**Hand-over after the visit to the bag filling firm**

They equip filling halls for powders and want about 60 units a year: a column-mounted, hand-guided pneumatic balancing manipulator that takes a plastic bag by its gathered neck. Today two people lift every bag.

**The work**
- Bags up to 35 kg, often part-filled. The operator must feel no weight.
- Gathered necks up to 80 mm across, between 0.7 and 1.9 m above the floor.
- Working radius 1.2 to 2.6 m over that whole height. Operators walk round and round the column, always the same way.
- Lifting pace at least 0.4 m/s.

**The place**
- Lowest beam at 3.5 m. Footprint at most 1.3 x 1.3 m.
- The floor may not be drilled, and the unit changes station weekly. The truck's forks are 125 x 50 mm, 500 mm between centres, and it lifts 1,000 kg.
- Margin against tipping at least 1.3 with a full bag at full reach.
- Plant air at 6 to 7 bar through a 12 mm hose. No electricity at the stations.
- Dry hall, much powder. The end that touches bags is washed by hand every shift.

**Safety**
- A burst hose or lost air must drop neither bag nor arm.
- A hanging bag can't be let go by mistake, and no hand may get caught in the grip.
- If a bag tears off, the tool may jump 0.25 m at most.
- Parked, with or without air, it resists an 80 N sideways shove at the load.
- ISO 4414 applies, with lockable isolation and venting.

**Money**
Works cost under 12,000 euros each.

**Our means**
We mill, weld, saw, turn, fold, laser cut and powder coat in-house. Nearby suppliers do castings, forgings, gears, mouldings, extrusions, springs, grinding, plating and rubber. Catalogue pneumatics come within days.

## Design

**What has to be balanced**

A 35 kg bag weighs 343 N. The necks lie over a 1.2 m range of height, and the reach must hold at both ends of it. An empty arm also has weight, so there are two balanced states, empty and loaded, and the air must change between them smoothly.

**Why a rigid folding arm**

A rope balancer on a jib is cheaper, but an 80 N shove moves a 343 N bag by 0.23 m for each metre of rope. It can't be parked.

A single rigid arm of 2.6 m puts 343 x 2.6 = 892 N m of load on the lift and can't come in to 1.2 m. I split the reach. A parallelogram of 1,165 mm lifts, and a level second arm of 1,790 mm folds on an upright elbow axis, 140 mm beyond the outer pivot. The bag then costs the lift only 343 x 1.165 = 400 N m, wherever the second arm points. At 40° each way the bar gives 2 x 1,165 x sin 40° = 1,498 mm. A 900 mm bar would give 1,157 mm, too little.

The upper bar is a 101.6 x 4 mm tube. With the second arm sideways it carries about 1.2 kN m of torsion, which twists it by 0.3°, or 11 mm at the tool. The lower link, 30 mm square and 105 mm below, keeps the elbow upright. A differential screw in it (pitches 2.5 and 1.5 mm) changes its length by 1 mm a turn and takes out drift.

**Air instead of a counterweight**

I estimate 852 N m for the empty arm, so 1,252 N m with the bag. A counterweight 0.8 m behind the pivot would be 109 kg, with 51 kg more to shift at every pick-up. A servo drive needs electricity. A single-acting air cylinder does it with a change of pressure.

It pivots 175 mm under the main pivot and pushes on the bar 680 mm out, so its lever nearly follows the cosine of the lift. At level the lever is 174.8 mm and the thrust 7.16 kN. At 40° down, 956 N m on 131.9 mm need 7.25 kN. With 3 % of drag at 4.9 bar that takes a bore of 139 mm, so it is 140 mm. The worst place needs 4.85 bar.

From 6 bar plant air the filter regulator gives 5.5 bar, the lock valve shuts below 5.0 and the overload limiter stands at 4.9. The steps are small, but they fit.

The barrel is an aluminium extrusion with lobes for four tie rods. Caps and piston are machined aluminium, and the 32 mm rod is hard chromed C45.

**Pivots that see far more than the bag**

The overhung second arm loads the link with about 1.27 kN m / 0.105 m = 12 kN at level, and 16 kN at 40°, where the bars close up. Each eye has two double-row ball bearings of 14.6 kN static rating for 8 kN each. The bar's hubs have sealed spherical rollers, 44 kN for up to 25 kN. All run on 25 mm pins.

**Turning without winding up**

The slew has no stop, so the supply enters through a rotary union under a hollow spindle. Two 60 mm tapered roller bearings, 127 mm apart, take the tilting moment of about 2.5 kN m as 20 kN each. The elbow has two of 50 mm bore, 104 mm apart, for 1.2 kN m, and swings 150° each way. The tool's swivel passes four air lines between five O-rings.

All three axes are pushed by hand. Spring-set, air-released calipers park them. At 3 kN and a friction of 0.35 the slew holds 2 x 0.35 x 3,000 x 0.157 = 330 N m, and the elbow 241 N m.

**A base that stands by weight**

Arm and load weigh about 135 kg. Measured from the feet, 500 mm off centre, they tip with 2.5 - 0.66 = 1.84 kN m. Base, column and head, about 575 kg, resist with 2.82 kN m: a margin of 1.5. Without the two 85 kg slabs under the deck it would be 1.08.

The column is a 168 x 5 mm tube. At its weakest section, the 90 mm hand hole, bending is about 44 MPa before the local rise at the edge.

**Holding a bag's neck**

A 63 mm cylinder turns one jaw on a lever of 100 mm, and two links make the other follow. At 5.5 bar each pad presses with about 0.73 kN. Meshing rubber ribs fold the neck, since flat pads would need a friction of 0.24 just to hold 35 kg. The tool's frame is stainless 304 because it is washed.

**When something goes wrong**

- Burst hose: a flow fuse at each end of the flexing hose shuts at 450 Nl/min. Hand pace draws 350.
- Lost air: the lock valve in the cylinder's port holds the arm, and a check valve keeps the jaws shut.
- Early release: the jaws open only when a valve in the cylinder's cap reads under 3.35 bar, as a sign that the bag is set down. The check below shows where that fails.
- Hands: the jaws move only while two buttons, 264 mm apart, are held.
- Torn bag: a one-way hydraulic snubber locks above 45 mm/s, or 0.57 m/s at the tool at level. The freed 400 N m load it with 4.3 kN there and 4.9 kN at the lowest place. It relieves at 7 kN.

**Making sixty a year**

Patterns and dies for castings don't pay at 60 a year within the cost aim. The structure is laser-cut plate and sawn tube, welded, with bearing seats bored and pin holes reamed afterwards. Bearings, brakes, valves, snubber, tank and grip cylinder are catalogue items. Only the barrel has its own extrusion die.

**Hoses**

Four cores run in one sleeve through the link, the hollow elbow spindle and the second arm to the swivel, with loops at the joints. The cylinder's hose hangs in a slack loop.

**Assembly and service**

The column is bolted to the base, then the preloaded slew unit and the head go on. Link, cylinder and bar are pinned next, then snubber, elbow with second arm, swivel, tool, control box, cabinet and tank. The union and the slew locknut are reached through the hand hole. Slew and elbow have grease nipples. For lock-out, the shut-off valve, the cylinder's bleed and the tank's dump valve all take a lock.

**Check against the brief**

- 35 kg on 6 bar: by calculation 4.85 bar is needed against a limit of 4.9, with an assumed drag of 3 %. This is the tightest margin, to be tested. Over 4 % of drag would take a larger bore or a lighter second arm. A plant that sags lets the lock valve stop the lift.
- No weight felt: missed. The 3 % of drag is still about 32 N at the bag, the lever, up to 1.5 % off the cosine, adds 16 N, and a part-filled bag has to be set on a knob, 0.42 bar for each 10 kg. Before release a regulator loaded by the bag's own pull must replace the knob; how steadily it follows has to be tested. Would the buyer accept these 48 N, for which I know no cheap cure?
- Neck heights: met, 0.60 to 2.10 m.
- Radius: met, 1.0 to 2.9 m at the worst height, 0.7 m.
- Endless turning: met, the slew has no stop, and the air passes through the rotary union and the swivel.
- 80 mm neck: met, about 110 mm at the pads' narrowest place.
- Pace: 0.45 m/s by calculation, to be tested.
- Beam: met, highest point 3.11 m.
- Footprint: met, 1,060 x 1,150 mm, undrilled floor.
- Forks: met, openings 378 x 87 mm.
- Mass: met. The parts' volumes give about 680 kg, and the truck lifts 1,000 kg. Weigh the first one.
- Tipping: 1.5 by estimate, to be tested.
- Parking: met by calculation, 106 N at full reach. The lining's friction is to be tested.
- Jump after a torn bag: about 0.18 m from low down by estimate, to be tested.
- Burst hose, lost air: provided for, to be tested.
- Caught hands: missed. The two buttons keep only the operator's hands safe. A guard at the jaws for anyone else's is needed and isn't in the model yet.
- Early release: missed for bags under about 8 kg. Sinking against the 3 % of drag, they leave the cylinder under 3.35 bar, so they could be let go while hanging. So could any bag that still hangs when the arm rests on its lower buffer, as the cylinder then vents. To be tested for the rest. Before release a valve that feels the bag's pull at the jaws must keep them shut while even the lightest bag hangs, and be tried with such bags. Whatever it, the guard at the jaws and the regulator that replaces the knob add in weight must come off the tool or the second arm, as only 0.05 bar is left at 35 kg. The model still lacks all four: that regulator, this valve, the guard and the weight saving.
- Grip on the customer's film: to be tested.
- Powder and washing: sealed bearings at the arm's pivots and a stainless frame, but the jaws turn in open plain bushes and the tool also carries aluminium valves, so no jet. To be tested.
- ISO 4414: lockable valves fitted, assessment to come.
- Electricity: met, none used.
- Plant hose: the inlet takes 12 mm tube. The hose's pressure drop at 350 Nl/min is still to be worked out.
- Cost: not costed. Welded plate and catalogue units serve it, but the parts must be priced against the 12,000 euros before release.

design.py (build123d, millimetres) builds the pieces and their assembly, and ends with product, the parts list, where each made piece names the folder of its shop programs. Its other words: bodies: what moves as one, the first standing still; joins: how the copies of a body hold; joints: a tree, each at 0 in the pose drawn; stops: copies that meet at the end of a range; loops: pins that close a linkage; cables: drawn only; order: each copy with the way it comes from, and how far; show: about six seconds of the product at work; carries: the load of its use; yearly: how many are made in a year; spec: the ratings, loads, sizes and flows of such a product; drives: what moves each axis; tools: tool points with their payload. Part 1 of 5:

FILE: design.py
"""Column-mounted pneumatic balancing manipulator for 35 kg, with a gripper for bag necks."""
from collections import namedtuple
from functools import cache
from math import atan2, cos, degrees, hypot, radians, sin, sqrt, tan

from build123d import *


# ---------------------------------------------------------------- axes
UP, DOWN, RIGHT, LEFT, FAR, NEAR = (0, 0, 1), (0, 0, -1), (1, 0, 0), (-1, 0, 0), (0, 1, 0), (0, -1, 0)
PIVOT_Z = 2155          # main pivot above the floor
BAR_L = 1165            # pivot to pivot, bar and link alike
LINK_DROP = 105         # link pivots under the bar's
CYL_DROP = 175          # cylinder pivot under the main pivot
LUG_OUT, LUG_DROP = 680, 145    # rod pin on the bar; the lever follows the cosine of the lift within 1.5 %
ELBOW_OUT = 140         # elbow axis beyond the bar's outer pivot
ARM_L, ARM_RISE = 1790, 144     # second arm: axis to axis, and its height over that pivot
LIFT_RANGE, ELBOW_RANGE, JAW_RANGE = 40, 150, 33        # 1.5 m of lift; the jaws open 128 mm
LIFT, ELBOW, SWIVEL = -1.5, 147, 8

# ---------------------------------------------------------------- base and column
BASE_X, BASE_Y, BASE_TOP, DECK_T = 1060, 1150, 190, 12
SKIRT_H, SKIRT_T, SKIRT_R = 85, 4, 16
POCKET_X, POCKET_Y, POCKET_H, POCKET_T, POCKET_WALL_X = 904, 1140, 160, 8, 438
SPINE_W, SPINE_WALL = 120, 5
BALLAST_X, BALLAST_Y, BALLAST_T, BALLAST_AT = 340, 800, 40, 250
POST_D, POST_AT = 40, (500, 540)
FOOT_W, FOOT_T, FOOT_PITCH = 520, 20, 440
GUSSET_H, GUSSET_OUT, GUSSET_T = 230, 255, 12
COLUMN_D, COLUMN_WALL, COLUMN_TOP = 168, 5, 1545
FLANGE_D, FLANGE_T, FLANGE_PCD, FLANGE_BOLTS = 260, 20, 220, 8
INLET_Z, INLET_ANGLE = 1390, 110
SOCKET_D, SOCKET_L, SOCKET_OUT = 28, 30, 6      # G1/2 socket through the column's wall
HAND_HOLE_D, HAND_HOLE_Z, HAND_HOLE_ANGLE = 90, 1455, 55        # to the rotary union, its hose and the slew locknut
HAND_COVER_H, HAND_COVER_ARC, HAND_COVER_SCREWS = 124, 84, [(angle, z) for angle in (-34, 34) for z in (-50, 50)]
WELD_GAP = 0.4          # play of a tube or hub in the cut hole that it is welded into
SEAT_TIGHT = 0.02       # bearing seats are N7
DECK_UNDER = BASE_TOP - DECK_T
FOOT_TOP = BASE_TOP + FOOT_T
COLUMN_L = COLUMN_TOP - FLANGE_T - FOOT_TOP
POST_L = SKIRT_H - DECK_T

# ---------------------------------------------------------------- slew unit, heights from the column's top
SLEW_FLANGE_T, SLEEVE_D, SPIGOT_D = 33, 120, 115
SLEEVE_Z = (-12, 158)
SLEW_BEARING, SLEW_SEAL, SLEW_NUT = (60, 95, 23), (70, 95, 10), (60, 80, 11)   # 32012 X, DIN 3760, KM 12
SLEW_SPINDLE_Z, SLEW_FACE, SLEW_PILOT = (-29, 191), 183, 50
HEAD_PCD, HEAD_BOLTS = 104, 8
SEAL_LEAD = 4           # each seal land starts as a cone, so much smaller and so long, to DIN 3760; the lips face outward
DISC_T, SLEW_DISC_D, SLEW_DISC_PCD, DISC_SCREWS = 6, 344, 108, 12
INDEX_HOLES, INDEX_HOLE_D, ACCESS_D = 24, 11, 22                              # for the parking pin, and over the flange screws
SLEW_NIPPLE = (SLEEVE_D / 2, 80, 108)                                         # radius, angle, height
STAY_PCD, STAY_DROP, STAY_T, UNION_FLATS = 105, 90, 3, 27
COLLAR_Z, COLLAR_D, COLLAR_H = 58, 146, 32

# ---------------------------------------------------------------- head, from the main pivot
HEAD_IN, CHEEK_T = 114, 10
HEAD_OUT = HEAD_IN + CHEEK_T
HEAD_FRONT, HEAD_REAR, HEAD_TOP, HEAD_BOTTOM, BACK_LEAN = -82, 74, 53, -435, 2
FLOOR_X, FLOOR_T = (-76, 82), 25
FLOOR_Z = COLUMN_TOP + SLEW_FACE - PIVOT_Z
FLOOR_TOP = FLOOR_Z + FLOOR_T
SLEW_DISC_Z = COLUMN_TOP + SLEEVE_Z[1] + DISC_T / 2 - PIVOT_Z
BACK_L, BACK_T, RIB_T = 395, 8, 8
STOP_OUT, STOP_Y, STOP_ROD_L, STOP_ROD_TOP = 116, -92, 290, 30
STOP_EYE_L, STOP_BUSH, STOP_BOSS_D = 50, (20, 23, 20), 32
STOP_PIN_Y = (STOP_Y - STOP_BUSH[2] / 2 - 0.5, 56)
ANVIL_X, ANVIL_Z, ANVIL_T, ANVIL_TILT = -102, -187, 15, 7       # square to the stop rod when the arm rests on it
ANVIL_GAP = 3                                                   # to the lift cylinder's barrel
GUIDE_D, GUIDE_L = 20, 11
BUFFER_D, BUFFER_H = 40, 15
SAFETY_AT, SAFETY_SIZE, SAFETY_SCREWS = (-2, -272), (80, 88, 30), [(-28, 32), (28, -32)]
CLAMP_X, CLAMP_W, CLAMP_DEPTH, CLAMP_H, CLAMP_T = 20, 70, 53, 50, 8
CLAMP_PITCH, CLAMP_SCREW_Z, CLAMP_REACH, CLAMP_GAP, CLAMP_THREAD = 44, 34, 34, 1.5, 12
CLAMP_Y = CLAMP_REACH - HEAD_OUT - CLAMP_DEPTH - CLAMP_T
INDEX_PIN_D, INDEX_PIN_L, INDEX_TRAVEL = 10, 13, 14             # the grip's stud ends in a pin
SLEW_CALIPER_AT, CALIPER_PLATE_T = (132, -85), 10
CALIPER_PLATE_SCREWS = [(x, -92) for x in (-16, 20, 56)]
CALIPER_FOOT, CALIPER_FOOT_T, CALIPER_JAW, CALIPER_MOUTH, CALIPER_PORT = 47, 12, -15, 7, (68, 0, 20)
Brake = namedtuple("Brake", "pot pad foot screws thread pins pin_d")        # places from the pads' centre
ARM_BRAKE = Brake(46, 30, (26, 72, -14, 46), [(x, y) for x in (34, 64) for y in (16, 38)], 8, [(49, -6), (49, 27)], 14)
TOOL_BRAKE = Brake(40, 28, (28, 58, -20, 20), [(36, 14), (50, 14)], 6, [(47, -13), (47, 4)], 8)
PAD_GAP, PAD_SUNK = 0.3, 1.5    # a released brake pad: from the disc, and in its pocket

# ---------------------------------------------------------------- cabinet, air units and tank
SHEET_T = 1.5
CABINET, CABINET_DROP, LID_DEPTH = (210, 385, 165), 182, 22
CABINET_SCREWS = [(x, y) for x in (-78, 78) for y in (-158, 158)]
LID_SCREWS, LID_SCREW_Z = (-150, 150), 155
VALVE_PLATE, VALVE_PLATE_T = (180, 344), 6
BUNDLE_AT, BUNDLE_D, BUNDLE_HOLE = (70, 77), 12, 28
CORES = [(x, y) for x in (-2.4, 2.4) for y in (-2.4, 2.4)]      # where four tubes leave a bundle's sleeve
GROMMET_HOLE = 16
CABINET_WAYS = {"elbow brake": ((0, CABINET[1] / 2, 22), NEAR), "slew brake": ((20, -CABINET[1] / 2, 130), FAR), "tank": ((CABINET[0] / 2, 165, 110), LEFT),
                "safety pilot": ((-60, -CABINET[1] / 2, 110), FAR), "lowering": ((-82, -CABINET[1] / 2, 92), FAR), "lock": ((70, -CABINET[1] / 2, 52), FAR),
                "cylinder": ((-30, -CABINET[1] / 2, 30), FAR)}
BLEED_AT, BLEED_PORTS = (CABINET[0] / 2, -160, 108), {"in": 0}  # on the far wall, by the tank's dump valve and away from all that swings
VALVE_W, VALVE_H, PORT_H = 30, 25, 6
Valve = namedtuple("Valve", "at length pitch ports")            # on its plate; each port's name and tube size, from left to right
INLET_CHECK = Valve((45, -38), 84, 20, {"in": 10, "lock": 4, "out": 10})
MANIFOLD = Valve((0, -128), 144, 20, {"relay": 10, "sensor": 4, "empty": 4, "tank": 10, "tool": 6, "in": 10})
EMPTY = Valve((-32, 90), 108, 76, {"out": 4, "in": 4})
LIMITER = EMPTY._replace(at=(-32, 130))
SELECTOR = Valve((-55, 45), 60, 14, {"empty": 4, "out": 4, "loaded": 4})
SAFETY_SHUTTLE = Valve((-10, -83), 60, 14, {"loaded": 4, "out": 4, "set down": 4})
LOAD_TEE = Valve((12, 45), 60, 14, {"selector": 4, "safety": 4, "in": 4})
SET_DOWN_TEE = Valve((60, -83), 60, 14, {"safety": 4, "in": 4, "tool": 4})
RAMP = Valve((-25, 5), 76, 32, {"out": 4, "in": 4})
DIVERTER = Valve((58, 130), 60, 14, {"lowering": 4, "loaded": 4, "in": 4})
LOWERING = Valve((-30, -38), 60, 20, {"in": 6, "pilot": 4})
BRAKES = Valve((56, 5), 64, 14, {"slew": 6, "elbow": 6, "in": 4})
CABINET_VALVES = [INLET_CHECK, MANIFOLD, EMPTY, LIMITER, SELECTOR, SAFETY_SHUTTLE, LOAD_TEE, SET_DOWN_TEE, RAMP, DIVERTER, LOWERING, BRAKES]
AIR_UNIT, RELAY_AT, FILTER_AT = (54, 80, 64), (60, -32), (117, -32)
AIR_UNIT_SCREWS, AIR_UNIT_PORTS = [(-16, 28), (16, -28)], [(0, -6), (8, 24)]
FITTING_WAYS = (32, 15)         # holes that pass the hexagon of a G1/2 and of an M8x1 fitting
TANK_D, TANK_L, TANK_OFF, TANK_AT, TANK_PITCH = 130, 330, 80, (45, -165), 390
HOSE_EYE_X, EYE_BOSS_D, EYE_BOSS_L, BAR_WAYS, BAR_WAY_D = -140, 16, 12, (-225, -1060), 20

# ---------------------------------------------------------------- parallelogram
BAR_D, BAR_WALL, BAR_OVER, BAR_CAP_T, HUB_D = 101.6, 4, 42, 3, 66
HUB_BEARING, HUB_SHOULDER = (25, 52, 23), 44                    # BS2-2205-2RS: 44 kN static, for up to 25 kN
EYE_BEARING, EYE_CLIP, CLIP_GROOVE = (25, 52, 18), (45, 55, 2), 2.15     # 4205-2RS: 14.6 kN static, for up to 8 kN; DIN 472 52
PIN_D, PIN_PLAY, SPACER_D, SPACER_L = 25, 0.02, 32, 3
SHIM_PACK = (PIN_D + 0.1, 35, SPACER_L)                         # DIN 988, made up to the width of each welded fork
INNER_SHIM = (*SHIM_PACK[:2], EYE_CLIP[2])                      # DIN 988, between the inner rings of each eye
END_WASHER_D, END_WASHER_T = 40, 7
LINK_Y, LINK_W, LINK_WALL = 92, 30, 3
EYE_W, EYE_R, EYE_TAIL = 38, 34, 125
ADJUSTER_GAP, ADJUSTER_IN, PLUG_L = 60, 25, 60
LINK_TUBE_X = (-BAR_L + EYE_TAIL, -EYE_TAIL - ADJUSTER_GAP - PLUG_L)
LINK_WAYS, LINK_WAY = (-990, -420), (70, 16)
LUG_T, LUG_GAP, ROD_PIN_D = 10, 25.4, 20

# ---------------------------------------------------------------- snubber, behind the bar
SNUBBER_RISE, SNUBBER_OUT, SNUBBER_FACE = 95, 420, 84           # its pins over the main pivot and along the bar, 366 to 487 apart
SNUBBER_D, SNUBBER_Z, SNUBBER_ROD_D, SNUBBER_ROD_L = 45, (28, 275), 16, 310
SNUBBER_EYE_D, SNUBBER_EYE_W, SNUBBER_PLAY = 44, 16, 0.4        # for spherical bearings ISO 12240 GE 20
SNUBBER_STUD_D, SNUBBER_STUD_L, SNUBBER_EAR = 40, 44, 26

# ---------------------------------------------------------------- lift cylinder, along its axis from its pivot
BORE = 140                                  # of the ISO 3320 series
BARREL_D, BARREL_Z = 147, (100, 398)        # at the buffers' first touch the piston is 14 and 10 from the caps
CAP_W, CAP_R, CAP_T, CAP_SPIGOT, TIE_PITCH, TIE_L = 140, 15, 25, 9, 114, 360
LOBE_BLEND, CAP_BLEND = 8, 30               # from the barrel's round into its lobes, and into the caps' square
CYL_EYE_FOOT, CYL_EYE_SCREWS = 15, [(x, y) for x in (-46, 46) for y in (-11, 11)]
CYL_PORT, CYL_VENT = (0, 42), (-50, 0)
CYL_SENSOR, CYL_BLEED = (0, -42), (-28, -42)                    # ports of their own into the barrel
GLAND_PILOT, GLAND_L, GLAND_FLANGE_T, GLAND_PCD = 48, 60, 10, 70
ROD_D, ROD_SPIGOT, PISTON_L, PISTON_BACK, ROD_BACK = 32, 24, 30, 444, 55    # piston and rod end, back from the rod pin
ROD_GROUND_D = ROD_D - 0.08     # 0.02 of hard chrome brings it to f7
SEAL_GROOVE, GUIDE_GROOVE = (BORE - 13, 4, 8), (BORE - 3.1, 16, 10)         # root, place, width

# ---------------------------------------------------------------- elbow, from the bar's outer pivot
ELBOW_IN, ELBOW_CHEEK_T = 58, 12
ELBOW_SIDE = ELBOW_IN + ELBOW_CHEEK_T
WEB_X, WEB_T = -85, 15
SHELF_HALF, SHELF_T, SHELF_Z = 56, 12, (-46, 54)
ELBOW_HOUSING_D, ELBOW_HOUSING_Z = 96, (-56, 84)
ELBOW_BEARING, ELBOW_SEAL, ELBOW_NUT = (50, 80, 20), (60, 80, 8), (50, 70, 11)     # 32010 X, DIN 3760, KM 10
ELBOW_SPINDLE_Z, ELBOW_HUB_D, HOSE_BORE = (-72, 205), 80, 25
ELBOW_DISC_Z, ELBOW_DISC_D, ELBOW_DISC_PCD = 86, 260, 124
ELBOW_CALIPER_AT = (-46, -66)
ELBOW_TOP = ELBOW_DISC_Z + DISC_T / 2 - CALIPER_FOOT - CALIPER_PLATE_T
DOG_D, DOG_H, STOP_POST_D, ELBOW_BUFFER_D = 25, 17, 20, 55      # 300 N at the tool put 7 kN on the dog
DOG_R = (DOG_D + ELBOW_BUFFER_D) / 4 / cos(radians(ELBOW_RANGE / 2))
STOP_FLANGE_D, STOP_FLANGE_T, STOP_FLANGE_NOSE = 144, 10, 38
DOG_RELIEF_D, ELBOW_DISC_ANGLES = 40, range(60, 301, 40)        # the disc clears the dog's 5 mm fillet weld, and its screws the arm
ELBOW_NIPPLE = (ELBOW_HOUSING_D / 2, 135, 14)                   # radius, angle, height
GUARD_Z, GUARD_DEPTH, GUARD_SLOPE, GUARD_SCREW_X = (-68, 52), 110, 28, 46

# ---------------------------------------------------------------- second arm and swivel, heights from the arm's axis
ARM_D, ARM_WALL, ARM_START = 76.1, 3.2, 18
NOSE_BACK, NOSE_PLATE_T, NOSE_HALF, NOSE_GUSSET_T, NOSE_Z, NOSE_HOLE = 126, 10, 72, 6, (-48, 60), 40
SWIVEL_D, SWIVEL_Z = 90, (-76, 40)
TOOL_FLANGE_D, TOOL_FLANGE_T, TOOL_PCD, TOOL_BOLTS = 140, 12, 115, 6
SWIVEL_BEARING, SWIVEL_NUT, SWIVEL_UPPER_Z = (35, 62, 14), (35, 52, 8), 14         # 7007 B-2RS, KM 7
LOWER_BEARING = (40, 68, 15)                                                       # 7008 B-2RS: the O-rings pass its bore freely
PASSAGE_PITCH, PASSAGE_R, TOOL_PORT_R = 14, 8, 36
PASSAGE_ANGLES, PASSAGE_TUBES = (270, 90, 0, 180), (4, 6, 4, 4)                    # brake release, supply, loaded pressure, set-down signal
PASSAGE_Z = [-45 + PASSAGE_PITCH * k for k in range(4)]
SWIVEL_RING_Z = [PASSAGE_Z[0] + PASSAGE_PITCH * (k - 0.5) for k in range(5)]
PORT_ANGLE, PORT_FLAT_W, PORT_FLAT_DEPTH = -60, 16, 1
TOOL_FACE, TOOL_DISC_D, TOOL_DISC_PCD, TOOL_CALIPER_R = -94, 180, 76, 74
TOOL_PILOT_D, TOOL_PILOT_L, DOWEL, DOWEL_ANGLE = 36, 4, (5, 16), 22.5
TOOL_CALIPER_Z = TOOL_FACE - DISC_T / 2
BRAKE_POST_W, BRAKE_POST_L = 30, SWIVEL_Z[1] - TOOL_CALIPER_Z - CALIPER_FOOT

# ---------------------------------------------------------------- tool, heights from the arm's axis
SHANK_D, SHANK_WALL, SHANK_END, SHANK_WAY_Z, SHANK_WAY_D = 54, 3, -190, -152, 14
SHANK_PLATE_D, YOKE_T, YOKE_HALF = 85, 12, 72
STEM_W, STEM_WALL, STEM_Z, STEM_WAYS = 40, 2, (-530, -303), [(6, -12), (6, 12), (-7, 12)]
HORN_W, HORN_WALL, HORN_L, HORN_ANGLE = 20, 2, 100, 36
BOX_X, BOX_Z, BOX_FACE, TRAY_DEPTH, BOX_DEPTH = 122, -336, (240, 320), 32, 138
BRACKET_Z, BRACKET_W, BRACKET_T, BRACKET_LEG = -342, 60, 8, 105
BOX_SCREWS = [(x, y) for x in (-17, 17) for y in (-58, -116)]
BOX_PLATE = (152, 260)                                          # it carries the gripper's valves
BOX_FEED = Valve((0, 110), 106, 14, {"balance": 4, "brake": 4, "load switch": 4, "left": 4, "right": 4, "in": 6})
SIGNAL_VALVE = Valve((-38, 75), 74, 14, {"out": 4, "pilot": 4, "in": 4, "lowering": 4})
TWO_HAND = Valve((38, 75), 70, 16, {"out": 4, "left": 4, "right": 4})
LOWERING_REGULATOR = Valve((-38, 40), 60, 28, {"out": 4, "in": 4})
HANDS_TEE = Valve((38, 40), 60, 14, {"lowering": 4, "in": 4, "shuttle": 4})
HOLD_TEE = Valve((-38, 5), 60, 14, {"bag": 4, "in": 4, "shuttle": 4})
GRIP_SHUTTLE = Valve((38, 5), 60, 14, {"hold": 4, "out": 4, "hands": 4})
INTERLOCK = Valve((-38, -32), 64, 14, {"pilot": 4, "out": 4, "in": 4})
TAKE_TEE = Valve((38, -32), 60, 14, {"interlock": 4, "grip": 4, "in": 4})
GRIP_LINE = Valve((-45, -87), 60, 14, {"cylinder": 4, "interlock": 4, "in": 4})
GRIP_VALVE = Valve((31, -87), 88, 14, {"shut": 4, "open": 4, "set down": 4, "in": 4, "take": 4})
BOX_VALVES = [BOX_FEED, SIGNAL_VALVE, TWO_HAND, LOWERING_REGULATOR, HANDS_TEE, HOLD_TEE, GRIP_SHUTTLE, INTERLOCK, TAKE_TEE, GRIP_LINE, GRIP_VALVE]
BOX_WAYS = {"supply": (98, 142), "gripper": (-70, 142), "buttons": (70, 142), "switches": (28, 142)}
BOX_GLAND_AT, BOX_GLAND_FLATS, BOX_GLAND_L = (-98, 140), 26, 26
KNOB_PORTS, SWITCH_PORTS = {"out": -10, "gauge": 0, "in": 10}, {"in": -8, "out": 8}
HINGE_Z, HINGE_PITCH, HINGE_T = (72, -98), 20, 5
PANEL_X, GAUGE_Z, KNOB_Z, SWITCH_Z, GAUGE_HOLE, PANEL_HOLE = 89, -92, -16, 40, 50.5, 22.5    # 22.5: IEC 60947-5-1
BLANK_Z = 120           # a capped hole for a second gauge

# ---------------------------------------------------------------- gripper, from the jaws' pivot
JAW_Z, NECK_T, JAW_T, JAW_GAP = -830, 5, 10, 0.5
GRIP_PIVOT, GRIP_Y, JAW_EAR = (25, 264), -4.7, (-101, 22)
JAW_PIN_D, SLIDE_BLOCK_W, E_CLIP, E_GROOVE = 12, 20, (9, 18.5, 1.1), 1.2      # DIN 6799 9
JAW_LINK_AT, JAW_LINK_L, JAW_LINK_T = (-42, -11), 80, 6
PAD_Z, PAD_SIZE, PAD_T, PAD_PLATE_T, CARRIER_T, PAD_PITCH = -118, (100, 30), 10, 6, 5, 64
RIB_PITCH = 10          # the pads' vee ribs mesh, and fold the bag's neck six times between them
NOZZLE_AT, NOZZLE_D, NOZZLE_WAY = (-8, 0), 3, ((-17, 0), 10)    # air blows from the right pad out through the left, unless film lies between
GRIP_BODY_W, GRIP_BODY_Z, GRIP_ROD_D = 76, (32, 151), 16        # ISO 21287, 63 x 70: 213 to 283 from pin to pin, and the pads meet at 273
GRIP_PIN_D, GRIP_BALL_W, GRIP_EYE_W, GRIP_EYE_R = 16, 21, 15, 23    # rear eye with spherical bearing, ISO 15552 MP6 for 63: CX, EX, EP and MS, at DL 32
GRIP_FLANGE_W, GRIP_FLANGE_T = 75, 11
NECK_TIE_AT, NECK_TIE_D = (54, 98), 6                           # for a tie round the tubes
BAG_VALVE_AT, BAG_VALVE_SIZE, BAG_VALVE_SCREWS, BAG_VALVE_PORTS = (56, 3), (40, 46, 24), [(-12, 15), (12, 15)], {"in": 6, "out": -8}
BAG_SENSE_PORT = (6, -41, 12)
BUTTON_AT, BUTTON_SIZE, BUTTON_SCREWS, BUTTON_PORTS = (96, 11), (50, 30, 30), [(-8, 0), (16, 0)], {"in": 7, "out": -7}
BUTTON_OUT, SHROUD_OUT = 11, 14                                 # the caps face apart, 264 from each other, to ISO 13851
HANDLE_D, HANDLE_WALL, HANDLE_HALF, HANDLE_R, HANDLE_LEG, HANDLE_Y, HANDLE_Z = 18, 2, 120, 36, 112, 75, -16
HANDLE_LUG_PITCH = 40
SWITCH_PLATE_W, SWITCH_PITCH, HANDLE_SWITCH_Z = 80, 40, -56     # load and brake switch, between the operator's hands
SWITCH_VALVE, SWITCH_PORT_DEPTH = (32, 30, 44), 36

# ---------------------------------------------------------------- threads and holes
COARSE = {4: 0.7, 5: 0.8, 6: 1, 8: 1.25, 10: 1.5, 12: 1.75, 16: 2, 20: 2.5}
G_HALF, G_EIGHTH, M8_FINE, M20_FINE = (20.955, 1.814), (9.728, 0.907), (8, 1), (20, 1.5)    # G1/2 and G1/8 to ISO 228
WASHER_8, WASHER_10, WIDE_12 = (8.4, 16, 1.6), (10.5, 20, 2), (13, 37, 3)
WASHER_12, WASHER_20, NUT_12, THIN_12, THIN_20 = (13, 24, 2.5), (21, 37, 3), 10.8, 6, 10
UPRIGHT = Rot(90, 0, 0)         # a plate's outline stands in x and z, its thickness runs to -y
CROSSWISE = Plane((0, 0, 0), FAR, RIGHT).location       # in y and z, its thickness runs to +x
FLIP = Rot(180, 0, 0)

Drilling = namedtuple("Drilling", "at along d depth blind thread pitch thread_depth reamed", defaults=(False, 0, 0, 0, False))
Turned = namedtuple("Turned", "outside inside grooves", defaults=((), ()))    # (diameter, z) upward; grooves as (root, z, width)


def drilled(at, along, d, depth, **kind):
    return Drilling(tuple(at), tuple(along), d, depth, **kind)


def tapped(at, along, size, depth, blind=True):
    """A thread of this depth; a blind one is drilled three pitches deeper."""
    d, pitch = size if isinstance(size, tuple) else (size, COARSE[size])
    return Drilling(tuple(at), tuple(along), round(d - pitch + 0.01, 1), depth + 3 * pitch * blind, blind, d, pitch, depth)


def threaded_through(points, t, size):
    return [tapped((x, y, t), DOWN, size, t, blind=False) for x, y in points]


def drilled_through(points, t, d, **kind):
    return [drilled((x, y, t), DOWN, d, t, **kind) for x, y in points]


def polar(r, angle):
    return r * cos(radians(angle)), r * sin(radians(angle))


def radial(r, angle, z):
    """A point on a cylinder about z, and the way from it to the axis."""
    return (*polar(r, angle), z), (*polar(-1, angle), 0)


def bolt_circle(pcd, count, start=0):
    return [polar(pcd / 2, start + 360 * k / count) for k in range(count)]


def shifted(points, by):
    return [(x + by[0], y + by[1]) for x, y in points]


def square(pitch):
    return [(x * pitch / 2, y * pitch / 2) for x in (-1, 1) for y in (-1, 1)]


def steps(z, *lands, edge=0.5, bore=False):
    """A turned contour from z through lands of (diameter, z at its end), with a lead-in chamfer at both ends."""
    points, lead = [], 2 * edge if bore else -2 * edge
    for d, end in lands:
        points, z = points + [(d, z), (d, end)], end
    (d0, z0), (d1, z1) = points[0], points[-1]
    return [(d0 + lead, z0), (d0, z0 + edge), *points[1:-1], (d1, z1 - edge), (d1 + lead, z1)]


def bush(outside, inside, length, edge=0.5):
    return Turned(steps(0, (outside, length), edge=edge), steps(0, (inside, length), edge=edge, bore=True))


def sleeve_shape(outside, inside, length):
    """A bush whose bore is only drilled."""
    return bush(outside, inside, length)._replace(inside=[(inside, 0), (inside, length)])


def with_seal_lead(shape, d, z):
    """The shape with a cone where its seal land of this diameter starts."""
    k = next(k for k, point in enumerate(shape.outside) if point[0] == d)
    return shape._replace(outside=[*[p for p in shape.outside[:k] if p[0] < d - SEAL_LEAD], (d - SEAL_LEAD, z), (d, z + SEAL_LEAD), *shape.outside[k + 1:]])


def two_seats(z0, z1, seat, depth, between):
    return steps(z0, (seat - SEAT_TIGHT, z0 + depth), (between, z1 - depth), (seat - SEAT_TIGHT, z1), edge=1, bore=True)


def swung(point, angle):
    """A point (x, z) after a turn about +y."""
    c, s = polar(1, angle)
    return point[0] * c + point[1] * s, point[1] * c - point[0] * s


def stop_span(lift):
    x, z = swung((-STOP_OUT, 0), lift)
    return hypot(x - ANVIL_X, z - ANVIL_Z), degrees(atan2(x - ANVIL_X, z - ANVIL_Z))


def buffer_face(lift, side):
    """How far down the stop rod a buffer's face lies if it meets the anvil at this lift."""
    span, lean = stop_span(lift)
    askew = radians(lean - ANVIL_TILT)
    return span + side * (ANVIL_T / 2 / cos(askew) + BUFFER_D / 2 * abs(tan(askew)))


def slider_z(opening):
    x, z = swung(JAW_LINK_AT, opening)
    return z - sqrt(JAW_LINK_L**2 - x**2)


def back_x(z):
    return HEAD_REAR + (HEAD_TOP - z) * tan(radians(BACK_LEAN))


# ---------------------------------------------------------------- features
def outline(points, plane=Plane.XY):
    """A sketch through corners (x, y) or (x, y, radius)."""
    with BuildSketch(plane) as sketch:
        Polygon(*[p[:2] for p in points], align=None)
        for x, y, *radius in points:
            if radius:
                fillet(sketch.vertices().sort_by_distance((x, y, 0))[0], radius[0])
    return sketch.sketch


def panel(x0, x1, y0, y1, *radius):
    return outline([(x0, y0, *radius), (x1, y0, *radius), (x1, y1, *radius), (x0, y1, *radius)])


def centred(w, h, *radius):
    return panel(-w / 2, w / 2, -h / 2, h / 2, *radius)


def circles(d, points=((0, 0),), plane=Plane.XY):
    with BuildSketch(plane) as sketch:
        with Locations(*points):
            Circle(d / 2)
    return sketch.sketch


def slot(a, b, width, plane=Plane.XY):
    with BuildSketch(plane) as sketch:
        SlotCenterPoint(((a[0] + b[0]) / 2, (a[1] + b[1]) / 2), b, width)
    return sketch.sketch


def hexagon(flats, z=0):
    with BuildSketch(Plane.XY.offset(z)) as sketch:
        RegularPolygon(flats / 2, 6, major_radius=False)
    return sketch.sketch


def half_section(shape):
    """Half the section of a turned piece, to be revolved about z."""
    inside = shape.inside or [(0, shape.outside[0][1]), (0, shape.outside[-1][1])]
    with BuildSketch(Plane.XZ) as sketch:
        Polygon(*[(d / 2, z) for d, z in [*shape.outside, *inside[::-1]]], align=None)
        for root, z, width in shape.grooves:
            with Locations((root / 2, z)):
                Rectangle(root, width, align=Align.MIN, mode=Mode.SUBTRACT)
    return sketch.sketch


def cut(sketch, depth):
    extrude(sketch, depth, UP, mode=Mode.SUBTRACT)


def boss(d, length, at=(0, 0, 0), along=UP, mode=Mode.ADD):
    extrude(circles(d, plane=Plane(at, z_dir=along)), length, mode=mode)


def pierce(d, length, at=(0, 0, 0), along=UP):
    boss(d, length, at, along, Mode.SUBTRACT)


def drill(holes):
    """Cuts each hole with its thread and drill point."""
    for h in holes:
        wall = [(h.thread, 0), (h.thread, h.thread_depth)] if h.thread else []
        if h.depth > h.thread_depth:
            wall += [(h.d, h.thread_depth), (h.d, h.depth)]
        axis = Plane(h.at, z_dir=h.along)
        section = outline([(0, 0), *[(d / 2, z) for d, z in wall], (0, h.depth + 0.3 * h.d * h.blind)], Plane(h.at, axis.x_dir, -axis.y_dir))
        revolve(section, Axis(h.at, h.along), mode=Mode.SUBTRACT)


def fold(a, b, t, radius, leg, angle=90, wider=0):
    """Bends a flange up from the sheet's edge a to b, on its left. leg: its flat length, or its outline from a."""
    along = Vector(*b) - Vector(*a)
    edge, w = Plane((*a, 0), along, UP), along.length
    revolve(outline([(0, 0), (w, 0), (w, t), (0, t)], Plane((*a, 0), along, -edge.y_dir)), Axis((*a, t + radius), along), angle)
    flange = Plane(edge.location * Pos(0, 0, t + radius) * Rot(angle, 0, 0) * Pos(0, 0, -t - radius))
    corners = leg if isinstance(leg, list) else [(-wider, 0), (w + wider, 0), (w + wider, leg), (-wider, leg)]
    extrude(outline(corners, flange), t, flange.z_dir)


def tray(w, h, depth):
    """A sheet tray of these outer sizes, open to +z."""
    x, y = w / 2 - 2 * SHEET_T, h / 2 - 2 * SHEET_T
    extrude(centred(2 * x, 2 * y), SHEET_T, UP)
    rim = [(-x, -y), (-x, y), (x, y), (x, -y)]
    for a, b in zip(rim, rim[1:] + rim[:1]):
        fold(a, b, SHEET_T, SHEET_T, depth - 2 * SHEET_T, wider=SHEET_T - 0.3)


# ================================================================ base
BALLAST_HOLES = threaded_through([(FOOT_PITCH / 2 - BALLAST_AT, y * FOOT_PITCH / 2) for y in (-1, 1)], BALLAST_T, 20)
POST_HOLES = [tapped((0, 0, 0), UP, 16, 48)]


def make_deck():
    with BuildPart() as deck:
        extrude(centred(BASE_X - 2 * SKIRT_T - WELD_GAP, BASE_Y - 2 * SKIRT_T, SKIRT_R + 1), DECK_T, UP)
        cut(circles(22, square(FOOT_PITCH)), DECK_T)
    return deck.part


def make_skirt():
    x, y = BASE_X / 2 - SKIRT_T - SKIRT_R, SKIRT_H / 2
    with BuildPart() as skirt:
        extrude(centred(2 * x, SKIRT_H), SKIRT_T, UP)
        for side in (-1, 1):
            fold((side * x, side * y), (side * x, -side * y), SKIRT_T, SKIRT_R, BASE_Y / 2 - SKIRT_T - SKIRT_R)
    return skirt.part


def make_ballast():
    """The base is not bolted down: with both slabs it bears 1.5 times the tipping moment at full reach."""
    with BuildPart() as ballast:
        extrude(centred(BALLAST_X, BALLAST_Y, 20), BALLAST_T, UP)
        drill(BALLAST_HOLES)
    return ballast.part


def make_pocket_floor():
    with BuildPart() as floor:
        extrude(centred(POCKET_X, POCKET_Y, 4), POCKET_T, UP)
    return floor.part


def make_pocket_wall():
    with BuildPart() as wall:
        extrude(centred(POCKET_Y, POCKET_H), POCKET_T, UP)
    return wall.part


def make_spine():
    with BuildPart() as spine:
        extrude(centred(SPINE_W, POCKET_H, 2 * SPINE_WALL), POCKET_Y - 2 * POCKET_T, UP)
        cut(centred(SPINE_W - 2 * SPINE_WALL, POCKET_H - 2 * SPINE_WALL, SPINE_WALL), POCKET_Y)
    return spine.part


def make_spine_cap():
    with BuildPart() as cap:
        extrude(centred(SPINE_W, POCKET_H, 4), POCKET_T, UP)
        cut(circles(10, [(0, 50)]), POCKET_T)       # vent, behind the skirt
    return cap.part


def make_foot_post():
    with BuildPart() as post:
        boss(POST_D, POST_L)
        drill(POST_HOLES)
    return post.part


# ================================================================ column
COLUMN_HOLES = [drilled(*radial(COLUMN_D / 2, INLET_ANGLE - HAND_HOLE_ANGLE, INLET_Z - FOOT_TOP), SOCKET_D + 0.25, COLUMN_WALL + 3)] + [
    tapped(*radial(COLUMN_D / 2, angle, HAND_HOLE_Z - FOOT_TOP + z), 5, COLUMN_WALL + 1, blind=False) for angle, z in HAND_COVER_SCREWS]
HAND_COVER_HOLES = [drilled(*radial(COLUMN_D / 2 + SHEET_T, angle, z), 5.5, SHEET_T + 1) for angle, z in HAND_COVER_SCREWS]
SOCKET_HOLES = threaded_through([(0, 0)], SOCKET_L, G_HALF)
FLANGE_CIRCLE = bolt_circle(FLANGE_PCD, FLANGE_BOLTS)
COLUMN_FLANGE_HOLES = drilled_through(FLANGE_CIRCLE, FLANGE_T, 13.5)


def make_foot_plate():
    with BuildPart() as foot:
        extrude(centred(FOOT_W, FOOT_W, 30), FOOT_T, UP)
        cut(circles(22, square(FOOT_PITCH)), FOOT_T)
        cut(circles(40), FOOT_T)        # drain
    return foot.part


def make_column():
    with BuildPart() as column:
        boss(COLUMN_D, COLUMN_L)
        pierce(COLUMN_D - 2 * COLUMN_WALL, COLUMN_L)
        pierce(HAND_HOLE_D, COLUMN_D, (0, 0, HAND_HOLE_Z - FOOT_TOP), RIGHT)
        drill(COLUMN_HOLES)
    return column.part


def make_hand_hole_cover():
    with BuildPart() as cover:
        with BuildSketch(Plane.XZ.rotated((0, 0, -HAND_COVER_ARC / 2))), Locations(((COLUMN_D + SHEET_T) / 2, 0)):
            Rectangle(SHEET_T, HAND_COVER_H)
        revolve(axis=Axis.Z, revolution_arc=HAND_COVER_ARC)
        drill(HAND_COVER_HOLES)
    return cover.part


def make_inlet_socket():
    with BuildPart() as socket:
        boss(SOCKET_D, SOCKET_L)
        drill(SOCKET_HOLES)
    return socket.part


def make_gusset():
    heel = COLUMN_D / 2
    with BuildPart() as gusset:
        extrude(outline([(heel + 15, 0), (GUSSET_OUT, 0), (GUSSET_OUT, 25, 20), (heel + 35, GUSSET_H, 25), (heel, GUSSET_H), (heel, 15)]), GUSSET_T, UP)
    return gusset.part


def make_column_flange():
    with BuildPart() as flange:
        boss(FLANGE_D, FLANGE_T)
        pierce(SPIGOT_D + WELD_GAP, FLANGE_T)
        drill(COLUMN_FLANGE_HOLES)
    return flange.part


# ================================================================ slew unit
FLANGE_COUNTERBORE = (20, 13)
SLEW_FLANGE = Turned([(FLANGE_D - 2, 0), (FLANGE_D, 1), (FLANGE_D, SLEW_FLANGE_T - 6), (FLANGE_D - 12, SLEW_FLANGE_T)], steps(0, (SPIGOT_D + 0.2, SLEW_FLANGE_T), bore=True))
SLEW_SLEEVE = Turned(steps(SLEEVE_Z[0], (SPIGOT_D, SLEW_FLANGE_T), (SLEEVE_D, SLEEVE_Z[1]), edge=1), two_seats(*SLEEVE_Z, SLEW_BEARING[1], SLEW_BEARING[2] + SLEW_SEAL[2], 85))
SLEW_DISC_CIRCLE, STAY_POSTS = bolt_circle(SLEW_DISC_PCD, DISC_SCREWS), bolt_circle(STAY_PCD, 2)
SLEW_SLEEVE_HOLES = [tapped((x, y, SLEEVE_Z[1]), DOWN, 6, 13) for x, y in SLEW_DISC_CIRCLE] + [tapped((x, y, SLEEVE_Z[0]), UP, 5, 10) for x, y in STAY_POSTS] + [
    tapped(*radial(*SLEW_NIPPLE), 6, 8)._replace(depth=19, blind=False)]
SLEW_THREAD = (SLEW_NUT[0], 2, SLEW_SPINDLE_Z[0], SLEEVE_Z[0])
SLEW_SPINDLE = Turned(steps(SLEW_SPINDLE_Z[0], (SLEW_BEARING[0], SLEEVE_Z[1] - SLEW_SEAL[2]), (SLEW_SEAL[0], SLEW_FACE - 14), (130, SLEW_FACE), (SLEW_PILOT, SLEW_SPINDLE_Z[1]), edge=1.5), grooves=[(57, SLEEVE_Z[0], 5)])
SLEW_SPINDLE = with_seal_lead(SLEW_SPINDLE, SLEW_SEAL[0], SLEEVE_Z[1] - SLEW_SEAL[2])
SLEW_SPINDLE_BORES = [tapped((0, 0, z), way, G_HALF, 18)._replace(depth=112, blind=False) for z, way in zip(SLEW_SPINDLE_Z, (UP, DOWN))]
HEAD_CIRCLE = bolt_circle(HEAD_PCD, HEAD_BOLTS, 22.5)
SLEW_SPINDLE_HOLES = [tapped((x, y, SLEW_FACE), DOWN, 12, 14, blind=False) for x, y in HEAD_CIRCLE]
SLEW_SEAL_RING = with_seal_lead(bush(SLEW_SEAL[0], SLEW_BEARING[0] + 0.1, SLEW_SEAL[2] + 2), SLEW_SEAL[0], 0)
INDEX_CIRCLE = bolt_circle(2 * hypot(CLAMP_X, CLAMP_Y), INDEX_HOLES, degrees(atan2(CLAMP_Y, CLAMP_X)))
STOP_COLLAR = bush(COLLAR_D, SLEEVE_D + 0.4, COLLAR_H, 1)._replace(grooves=[(COLLAR_D - 10, 8, COLLAR_H - 16)])
COLLAR_ANGLES = (30, 150, 270)
STOP_COLLAR_HOLES = [tapped((*polar(COLLAR_D / 2 - 5, a), COLLAR_H / 2), (*polar(-1, a), 0), 8, 9, blind=False) for a in COLLAR_ANGLES]


def make_slew_flange():
    with BuildPart() as flange:
        revolve(half_section(SLEW_FLANGE), Axis.Z)
        with Locations(*[(x, y, SLEW_FLANGE_T) for x, y in FLANGE_CIRCLE]):
            CounterBoreHole(13.5 / 2, FLANGE_COUNTERBORE[0] / 2, FLANGE_COUNTERBORE[1])
    return flange.part


def make_slew_sleeve():
    with BuildPart() as sleeve:
        revolve(half_section(SLEW_SLEEVE), Axis.Z)
        drill(SLEW_SLEEVE_HOLES)
    return sleeve.part


def make_slew_spindle():
    """Its bore carries the supply air from the rotary union up into the head."""
    with BuildPart() as spindle:
        revolve(half_section(SLEW_SPINDLE), Axis.Z)
        drill(SLEW_SPINDLE_BORES + SLEW_SPINDLE_HOLES)
    return spindle.part


def make_slew_seal_ring():
    with BuildPart() as ring:
        revolve(half_section(SLEW_SEAL_RING), Axis.Z)
    return ring.part


def make_slew_disc():
    with BuildPart() as disc:
        boss(SLEW_DISC_D, DISC_T)
        pierce(80, DISC_T)
        cut(circles(6.6, SLEW_DISC_CIRCLE), DISC_T)
        cut(circles(ACCESS_D, FLANGE_CIRCLE), DISC_T)
        cut(circles(INDEX_HOLE_D, INDEX_CIRCLE), DISC_T)
    return disc.part


def make_union_stay():
    """Keeps the rotary union's body from winding up its hose, and leaves it free to wobble"""
    end = STAY_PCD / 2 + 4
    with BuildPart() as stay:
        extrude(outline([(-end, -7), (0, -28, 40), (end, -7), (end, 7), (0, 28, 40), (-end, 7)]), STAY_T, UP)
        cut(centred(UNION_FLATS + 0.8, 34, 2), STAY_T)
        for x, _ in STAY_POSTS:
            cut(slot((x, 0), (1.2 * x, 0), 5.5), STAY_T)
    return stay.part


def make_stop_collar():
    """Its groove takes stop dogs where a site limits the slew."""
    with BuildPart() as collar:
        revolve(half_section(STOP_COLLAR), Axis.Z)
        drill(STOP_COLLAR_HOLES)
    return collar.part


# ================================================================ head
CHEEK = [(HEAD_FRONT, HEAD_BOTTOM, 4), (back_x(HEAD_BOTTOM), HEAD_BOTTOM, 4), (HEAD_REAR, HEAD_TOP, 4), (HEAD_FRONT, HEAD_TOP, 10)]
CHEEK_EAR = [(HEAD_REAR, HEAD_TOP), (22, SNUBBER_RISE + SNUBBER_EAR, 20), (-22, SNUBBER_RISE + SNUBBER_EAR, 20), (-50, HEAD_TOP, 15)]
CLAMP_Z = SLEW_DISC_Z + DISC_T / 2 + CLAMP_GAP
CLAMP_SCREWS = [(CLAMP_X + side * CLAMP_PITCH / 2, CLAMP_Z + CLAMP_SCREW_Z) for side in (-1, 1)]
TANK_SCREWS = [(TANK_AT[0], TANK_AT[1] + side * TANK_PITCH / 2) for side in (-1, 1)]
HEAD_PIVOTS = drilled_through([(0, 0), (0, -CYL_DROP)], CHEEK_T, PIN_D, reamed=True)
LINK_PIVOT = drilled_through([(0, -LINK_DROP)], CHEEK_T, PIN_D, reamed=True)
NEAR_CHEEK_HOLES = HEAD_PIVOTS + threaded_through(CLAMP_SCREWS, CHEEK_T, 10) + threaded_through([(SAFETY_AT[0] + x, SAFETY_AT[1] + z) for x, z in SAFETY_SCREWS], CHEEK_T, 6)
FAR_CHEEK_HOLES = HEAD_PIVOTS + LINK_PIVOT + threaded_through(TANK_SCREWS, CHEEK_T, 8)
HEAD_FLOOR_HOLES = drilled_through(HEAD_CIRCLE, FLOOR_T, 13.5) + threaded_through(CALIPER_PLATE_SCREWS, FLOOR_T, 10)
BACK_PLATE_HOLES = threaded_through([(x, y - CABINET_DROP) for x, y in CABINET_SCREWS], BACK_T, 6)
ANVIL_HOLES = drilled_through([(0, STOP_Y)], ANVIL_T, 17) + [drilled((0, STOP_Y, ANVIL_T), DOWN, GUIDE_D, GUIDE_L, blind=True, reamed=True)]
STOP_GUIDE = Turned(steps(0, (GUIDE_D + 0.1, GUIDE_L)), [(14.5, 0), (12.8, GUIDE_L - ANVIL_T / 2), (16.5, GUIDE_L)])
CLAMP_BOLT_HOLES = drilled_through([(side * CLAMP_PITCH / 2, CLAMP_SCREW_Z) for side in (-1, 1)], CLAMP_DEPTH, 10.5)
CLAMP_BLOCK_HOLES = CLAMP_BOLT_HOLES + [drilled((0, 0, -CLAMP_Y - HEAD_OUT), FAR, INDEX_PIN_D + 0.5, 8, blind=True)]
CLAMP_HEEL, CLAMP_R = -11, 12
CLAMP_JAW_HOLES = [tapped((0, CLAMP_HEEL - CLAMP_R - CLAMP_T, CLAMP_REACH), FAR, CLAMP_THREAD, CLAMP_T, blind=False)]


def make_head_floor():
    with BuildPart() as floor:
        extrude(panel(*FLOOR_X, -HEAD_IN, HEAD_IN), FLOOR_T, UP)
        pierce(SLEW_PILOT + WELD_GAP, FLOOR_T)
        drill(HEAD_FLOOR_HOLES)
    return floor.part


def make_near_cheek():
    with BuildPart() as cheek:
        extrude(outline(CHEEK), CHEEK_T, UP)
        cut(circles(FITTING_WAYS[0], [SAFETY_AT]), CHEEK_T)      # for the hose fuse behind the safety valve
        drill(NEAR_CHEEK_HOLES)
    return cheek.part


def make_far_cheek():
    with BuildPart() as cheek:
        extrude(outline(CHEEK[:2] + CHEEK_EAR + CHEEK[3:]), CHEEK_T, UP)
        pierce(STOP_BOSS_D + WELD_GAP, CHEEK_T, (0, SNUBBER_RISE, 0))
        drill(FAR_CHEEK_HOLES)
    return cheek.part


def make_back_plate():
    with BuildPart() as back:
        extrude(panel(-HEAD_IN, HEAD_IN, -BACK_L, -4), BACK_T, UP)
        cut(circles(BUNDLE_HOLE, [(BUNDLE_AT[0], BUNDLE_AT[1] - CABINET_DROP)]), BACK_T)
        drill(BACK_PLATE_HOLES)
    return back.part


def make_head_rib():
    with BuildPart() as rib:
        extrude(outline([(10, 0), (50, 0), (50, 20, 10), (14, 190), (0, 190), (0, 10)]), RIB_T, UP)
    return rib.part


def make_link_lug():
    """With the far cheek it forks the link's eye"""
    low, high, inset = -LINK_DROP - 25, -LINK_DROP + 25, BACK_T / cos(radians(BACK_LEAN))
    with BuildPart() as lug:
        extrude(outline([(-25, low, 24), (back_x(low) - inset, low), (back_x(high) - inset, high), (-25, high, 24)]), CHEEK_T, UP)
        drill(LINK_PIVOT)
    return lug.part

def make_stop_tab():
    with BuildPart() as tab:
        extrude(panel(-146, -41, ANVIL_Z - 21, ANVIL_Z + 21, 5), CHEEK_T, UP)
    return tab.part


def make_stop_plate():
    """x runs from the stop rod."""
    notch, edge = HEAD_FRONT - ANVIL_X - 1, -BARREL_D / 2 - ANVIL_GAP
    with BuildPart() as anvil:
        extrude(outline([(-36, -HEAD_OUT), (notch, -HEAD_OUT), (notch, -HEAD_IN), (78, -HEAD_IN), (78, -100, 5), (32, edge, 10), (-36, edge, 15)]), ANVIL_T, UP)
        drill(ANVIL_HOLES)
    return anvil.part


def make_stop_guide():
    """Its waisted bore lets the stop rod rock 14 degrees each way without touching steel"""
    with BuildPart() as guide:
        revolve(half_section(STOP_GUIDE), Axis.Z)
    return guide.part


def make_caliper_plate():
    (x, y), (x0, x1, _, y1) = SLEW_CALIPER_AT, ARM_BRAKE.foot
    with BuildPart() as plate:
        extrude(outline([(-30, -108, 4), (x + x1 + 4, -108, 4), (x + x1 + 4, y + y1 + 4, 4), (x + x0 - 4, y + y1 + 4, 10), (70, -72, 20), (-30, -72, 4)]), CALIPER_PLATE_T, UP)
        cut(circles(11, CALIPER_PLATE_SCREWS), CALIPER_PLATE_T)
        cut(circles(9, shifted(ARM_BRAKE.screws, SLEW_CALIPER_AT)), CALIPER_PLATE_T)
    return plate.part


def make_clamp_block():
    """The parking lock: the grip screws its pin up through a hole of the slew disc into this block."""
    with BuildPart() as block:
        extrude(panel(-CLAMP_W / 2, CLAMP_W / 2, 0, CLAMP_H), CLAMP_DEPTH, UP)
        drill(CLAMP_BLOCK_HOLES)
    return block.part


def make_clamp_jaw():
    half = CLAMP_W / 2
    with BuildPart() as jaw:
        extrude(outline([(-18, CLAMP_HEEL), (18, CLAMP_HEEL), (half, 14, 8), (half, CLAMP_H, 4), (-half, CLAMP_H, 4), (-half, 14, 8)]), CLAMP_T, UP)
        fold((18, CLAMP_HEEL), (-18, CLAMP_HEEL), CLAMP_T, CLAMP_R, 32)
        cut(circles(10.5, [h.at[:2] for h in CLAMP_BOLT_HOLES]), CLAMP_T)
        drill(CLAMP_JAW_HOLES)
    return jaw.part


# ================================================================ valve cabinet
def valve_screws(valve):
    return [(side * (valve.length / 2 - 6), 0) for side in (-1, 1)]


def valve_ports(valve):
    """Where each port lies along the valve."""
    return {name: valve.pitch * (k - (len(valve.ports) - 1) / 2) for k, name in enumerate(valve.ports)}


CABINET_VALVE_SCREWS = [p for valve in CABINET_VALVES for p in shifted(valve_screws(valve), valve.at)]
VALVE_PLATE_HOLES = threaded_through(CABINET_VALVE_SCREWS, VALVE_PLATE_T, 4)
LID = (CABINET[0] + 2 * SHEET_T + 0.4, CABINET[1] + 2 * SHEET_T + 1)
CLINCH_HOLE = 6.4


def make_cabinet():
    w, h, _ = CABINET
    with BuildPart() as cabinet:
        tray(*CABINET)
        cut(circles(6.6, CABINET_SCREWS), SHEET_T)
        cut(circles(BUNDLE_HOLE, [BUNDLE_AT]), SHEET_T)
        for y in LID_SCREWS:
            pierce(CLINCH_HOLE, w, (-w / 2, y, LID_SCREW_Z), RIGHT)
        for at, inward in CABINET_WAYS.values():
            pierce(GROMMET_HOLE, SHEET_T, at, inward)
        pierce(PANEL_HOLE, SHEET_T, BLEED_AT, LEFT)
        for (z, y), ports in ((RELAY_AT, AIR_UNIT_PORTS), (FILTER_AT, AIR_UNIT_PORTS[:1])):
            for d, (dz, dy) in [(5.5, screw) for screw in AIR_UNIT_SCREWS] + list(zip(FITTING_WAYS, ports)):
                pierce(d, SHEET_T, (-w / 2, y + dy, z + dz), RIGHT)
    return cabinet.part


def make_cabinet_lid():
    with BuildPart() as lid:
        tray(*LID, LID_DEPTH)
        for y in LID_SCREWS:
            pierce(5.5, LID[0], (-LID[0] / 2, y, CABINET[2] + SHEET_T + 2 - LID_SCREW_Z), RIGHT)
    return lid.part


def make_valve_plate():
    with BuildPart() as plate:
        extrude(centred(*VALVE_PLATE, 6), VALVE_PLATE_T, UP)
        cut(circles(6.6, CABINET_SCREWS), VALVE_PLATE_T)
        cut(circles(BUNDLE_HOLE, [BUNDLE_AT]), VALVE_PLATE_T)
        drill(VALVE_PLATE_HOLES)
    return plate.part


# ================================================================ parallelogram
def hub_shape(half):
    return Turned(steps(-half, (HUB_D - WELD_GAP, half), edge=1), two_seats(-half, half, *HUB_BEARING[1:], HUB_SHOULDER))


def pin_shape(d, length):
    return Turned(steps(0, (d - PIN_PLAY, length), edge=1))


def pin_ends(shape):
    return [tapped((0, 0, 0), UP, 10, 21), tapped((0, 0, shape.outside[-1][1]), DOWN, 10, 21)]


HEAD_HUB, ELBOW_HUB = hub_shape(HEAD_IN - SPACER_L), hub_shape(ELBOW_IN - SPACER_L)
LINK_LUG_Y = LINK_Y - EYE_W / 2 - SPACER_L
LUG_SIDE = LUG_GAP / 2 + LUG_T
HEAD_PIN, ELBOW_PIN = pin_shape(PIN_D, 2 * HEAD_OUT), pin_shape(PIN_D, 2 * ELBOW_SIDE)
INNER_LINK_PIN, OUTER_LINK_PIN = pin_shape(PIN_D, HEAD_OUT - LINK_LUG_Y + CHEEK_T), pin_shape(PIN_D, HEAD_IN + ELBOW_SIDE)
ROD_PIN = pin_shape(ROD_PIN_D, 2 * LUG_SIDE)
CYLINDER_SPACER = bush(SPACER_D, PIN_D + 1, HEAD_IN - EYE_W / 2 - SPACER_L, 0.3)
END_WASHER = Turned([(END_WASHER_D - 1, 0), (END_WASHER_D, 0.5), (END_WASHER_D, END_WASHER_T - 2), (END_WASHER_D - 4, END_WASHER_T)], [(11, 0), (11, END_WASHER_T - 5.7), (22.4, END_WASHER_T)])   # seat for ISO 10642 M10
STOP_PIN = pin_shape(ROD_PIN_D, STOP_PIN_Y[1] - STOP_PIN_Y[0])
STOP_BOSS_L = STOP_PIN_Y[1] - STOP_PIN_Y[0] - STOP_BUSH[2] - 1
STOP_BOSS_HOLES = drilled_through([(0, 0)], STOP_BOSS_L, ROD_PIN_D, reamed=True)
STOP_EYE_HOLES = drilled_through([(0, 0)], STOP_BUSH[2], STOP_BUSH[1], reamed=True) + [tapped((0, -STOP_EYE_L, STOP_BUSH[2] / 2), FAR, 12, 22)]
SNUBBER_SEAT = SNUBBER_EYE_W + SNUBBER_PLAY
SNUBBER_BOSS_L = 2 * LUG_SIDE - SNUBBER_SEAT
SNUBBER_BOSS_HOLES = drilled_through([(0, 0)], SNUBBER_BOSS_L, ROD_PIN_D, reamed=True)
SNUBBER_STUD = Turned(steps(-SNUBBER_STUD_L, (SNUBBER_STUD_D, 0), (ROD_PIN_D - 2 * PIN_PLAY, SNUBBER_SEAT), edge=1))
LIFT_BUFFER = sleeve_shape(BUFFER_D, 11.6, BUFFER_H)        # grips the M12 rod, which is of class 8.8
EYE_BOSS_HOLES = threaded_through([(0, 0)], EYE_BOSS_L, 6)
BAR_HOLES = [drilled((x, 0, BAR_D / 2), DOWN, d, BAR_WALL + 2) for x, d in ((BAR_WAYS[0], BAR_WAY_D), (BAR_WAYS[1], BAR_WAY_D), (HOSE_EYE_X, EYE_BOSS_D + 0.25))] + [
    drilled((x, -BAR_D / 2, 0), FAR, d, BAR_D) for x, d in ((0, HUB_D), (-BAR_L, HUB_D), (-STOP_OUT, STOP_BOSS_D + 0.25))] + [
    drilled((-SNUBBER_OUT, BAR_D / 2, 0), NEAR, SNUBBER_STUD_D + 0.25, 3 * BAR_WALL)]
LINK_EYE = [(-EYE_R, -EYE_R, EYE_R - 0.5), (45, -EYE_R, 60), (EYE_TAIL - 15, -LINK_W / 2, 40), (EYE_TAIL, -LINK_W / 2),
            (EYE_TAIL, LINK_W / 2), (EYE_TAIL - 15, LINK_W / 2, 40), (45, EYE_R, 60), (-EYE_R, EYE_R, EYE_R - 0.5)]
INNER_EYE_HOLES = [tapped((EYE_TAIL, 0, EYE_W / 2), LEFT, 20, 36)]
LINK_PLUG_HOLES = [tapped((0, 0, PLUG_L), DOWN, M20_FINE, 34)]
ADJUSTER_END = ADJUSTER_GAP / 2 + ADJUSTER_IN
ADJUSTER = Turned(steps(-ADJUSTER_END, (20, -10), (28, 10), (20, ADJUSTER_END), edge=1.5), grooves=[(17.5, -14, 4), (16.4, 10, 6)])
ADJUSTER_THREADS = [(*M20_FINE, -ADJUSTER_END, -14), (20, COARSE[20], ADJUSTER_END, 16)]
ADJUSTER_HOLES = [drilled((14, 0, 0), LEFT, 8, 28)]


def bearing_bore():
    """One seat through an eye, with a circlip between its two bearings."""
    seat = EYE_BEARING[1] - SEAT_TIGHT
    return half_section(Turned(steps(0, (seat, (EYE_W - CLIP_GROOVE) / 2), (EYE_CLIP[1], (EYE_W + CLIP_GROOVE) / 2), (seat, EYE_W), edge=1, bore=True)))


def make_bar_tube():
    with BuildPart() as tube:
        boss(BAR_D, BAR_L + 2 * BAR_OVER, (BAR_OVER, 0, 0), LEFT)
        pierce(BAR_D - 2 * BAR_WALL, BAR_L + 2 * BAR_OVER, (BAR_OVER, 0, 0), LEFT)
        drill(BAR_HOLES)
    return tube.part


def make_bar_cap():
    with BuildPart() as cap:
        boss(BAR_D - 2 * BAR_WALL - WELD_GAP, BAR_CAP_T)
    return cap.part


def make_head_hub():
    with BuildPart() as hub:
        revolve(half_section(HEAD_HUB), Axis.Z)
    return hub.part


def make_elbow_hub():
    with BuildPart() as hub:
        revolve(half_section(ELBOW_HUB), Axis.Z)
    return hub.part


ROD_LUG_HOLES = drilled_through([(0, 0)], LUG_T, ROD_PIN_D, reamed=True)


def make_rod_lug():
    top = LUG_DROP - sqrt(BAR_D**2 - LUG_GAP**2) / 2
    with BuildPart() as lug:
        extrude(outline([(-40, -26, 25), (22, -26, 24), (38, 24, 12), (62, 34, 14), (68, top - 25, 40), (80, top), (-24, top), (0, top - 40, 45)]), LUG_T, UP)
        drill(ROD_LUG_HOLES)
    return lug.part


def make_stop_boss():
    """Welded through both walls of the bar: with the air off, the loaded arm rests on its pin with 11.7 kN."""
    with BuildPart() as sleeve:
        boss(STOP_BOSS_D, STOP_BOSS_L)
        drill(STOP_BOSS_HOLES)
    return sleeve.part


def make_snubber_boss():
    """Welded through the far cheek's ear"""
    with BuildPart() as sleeve:
        boss(STOP_BOSS_D, SNUBBER_BOSS_L)
        drill(SNUBBER_BOSS_HOLES)
    return sleeve.part


def make_snubber_stud():
    """Welded into the bar's far wall; the snubber's 7 kN bend its journal with 80 MPa"""
    with BuildPart() as stud:
        revolve(half_section(SNUBBER_STUD), Axis.Z)
        drill(pin_ends(SNUBBER_STUD)[1:])
    return stud.part


def make_stop_eye():
    with BuildPart() as eye:
        extrude(outline([(-11, -STOP_EYE_L), (11, -STOP_EYE_L), (11, -26, 15), (18, -8, 15), (18, 18, 17.5), (-18, 18, 17.5), (-18, -8, 15), (-11, -26, 15)]), STOP_BUSH[2], UP)
        drill(STOP_EYE_HOLES)
    return eye.part


def make_eye_boss():
    with BuildPart() as sleeve:
        boss(EYE_BOSS_D, EYE_BOSS_L)
        drill(EYE_BOSS_HOLES)
    return sleeve.part


def pivot_pin(shape):
    with BuildPart() as pin:
        revolve(half_section(shape), Axis.Z)
        drill(pin_ends(shape))
    return pin.part


def make_head_pin():
    return pivot_pin(HEAD_PIN)
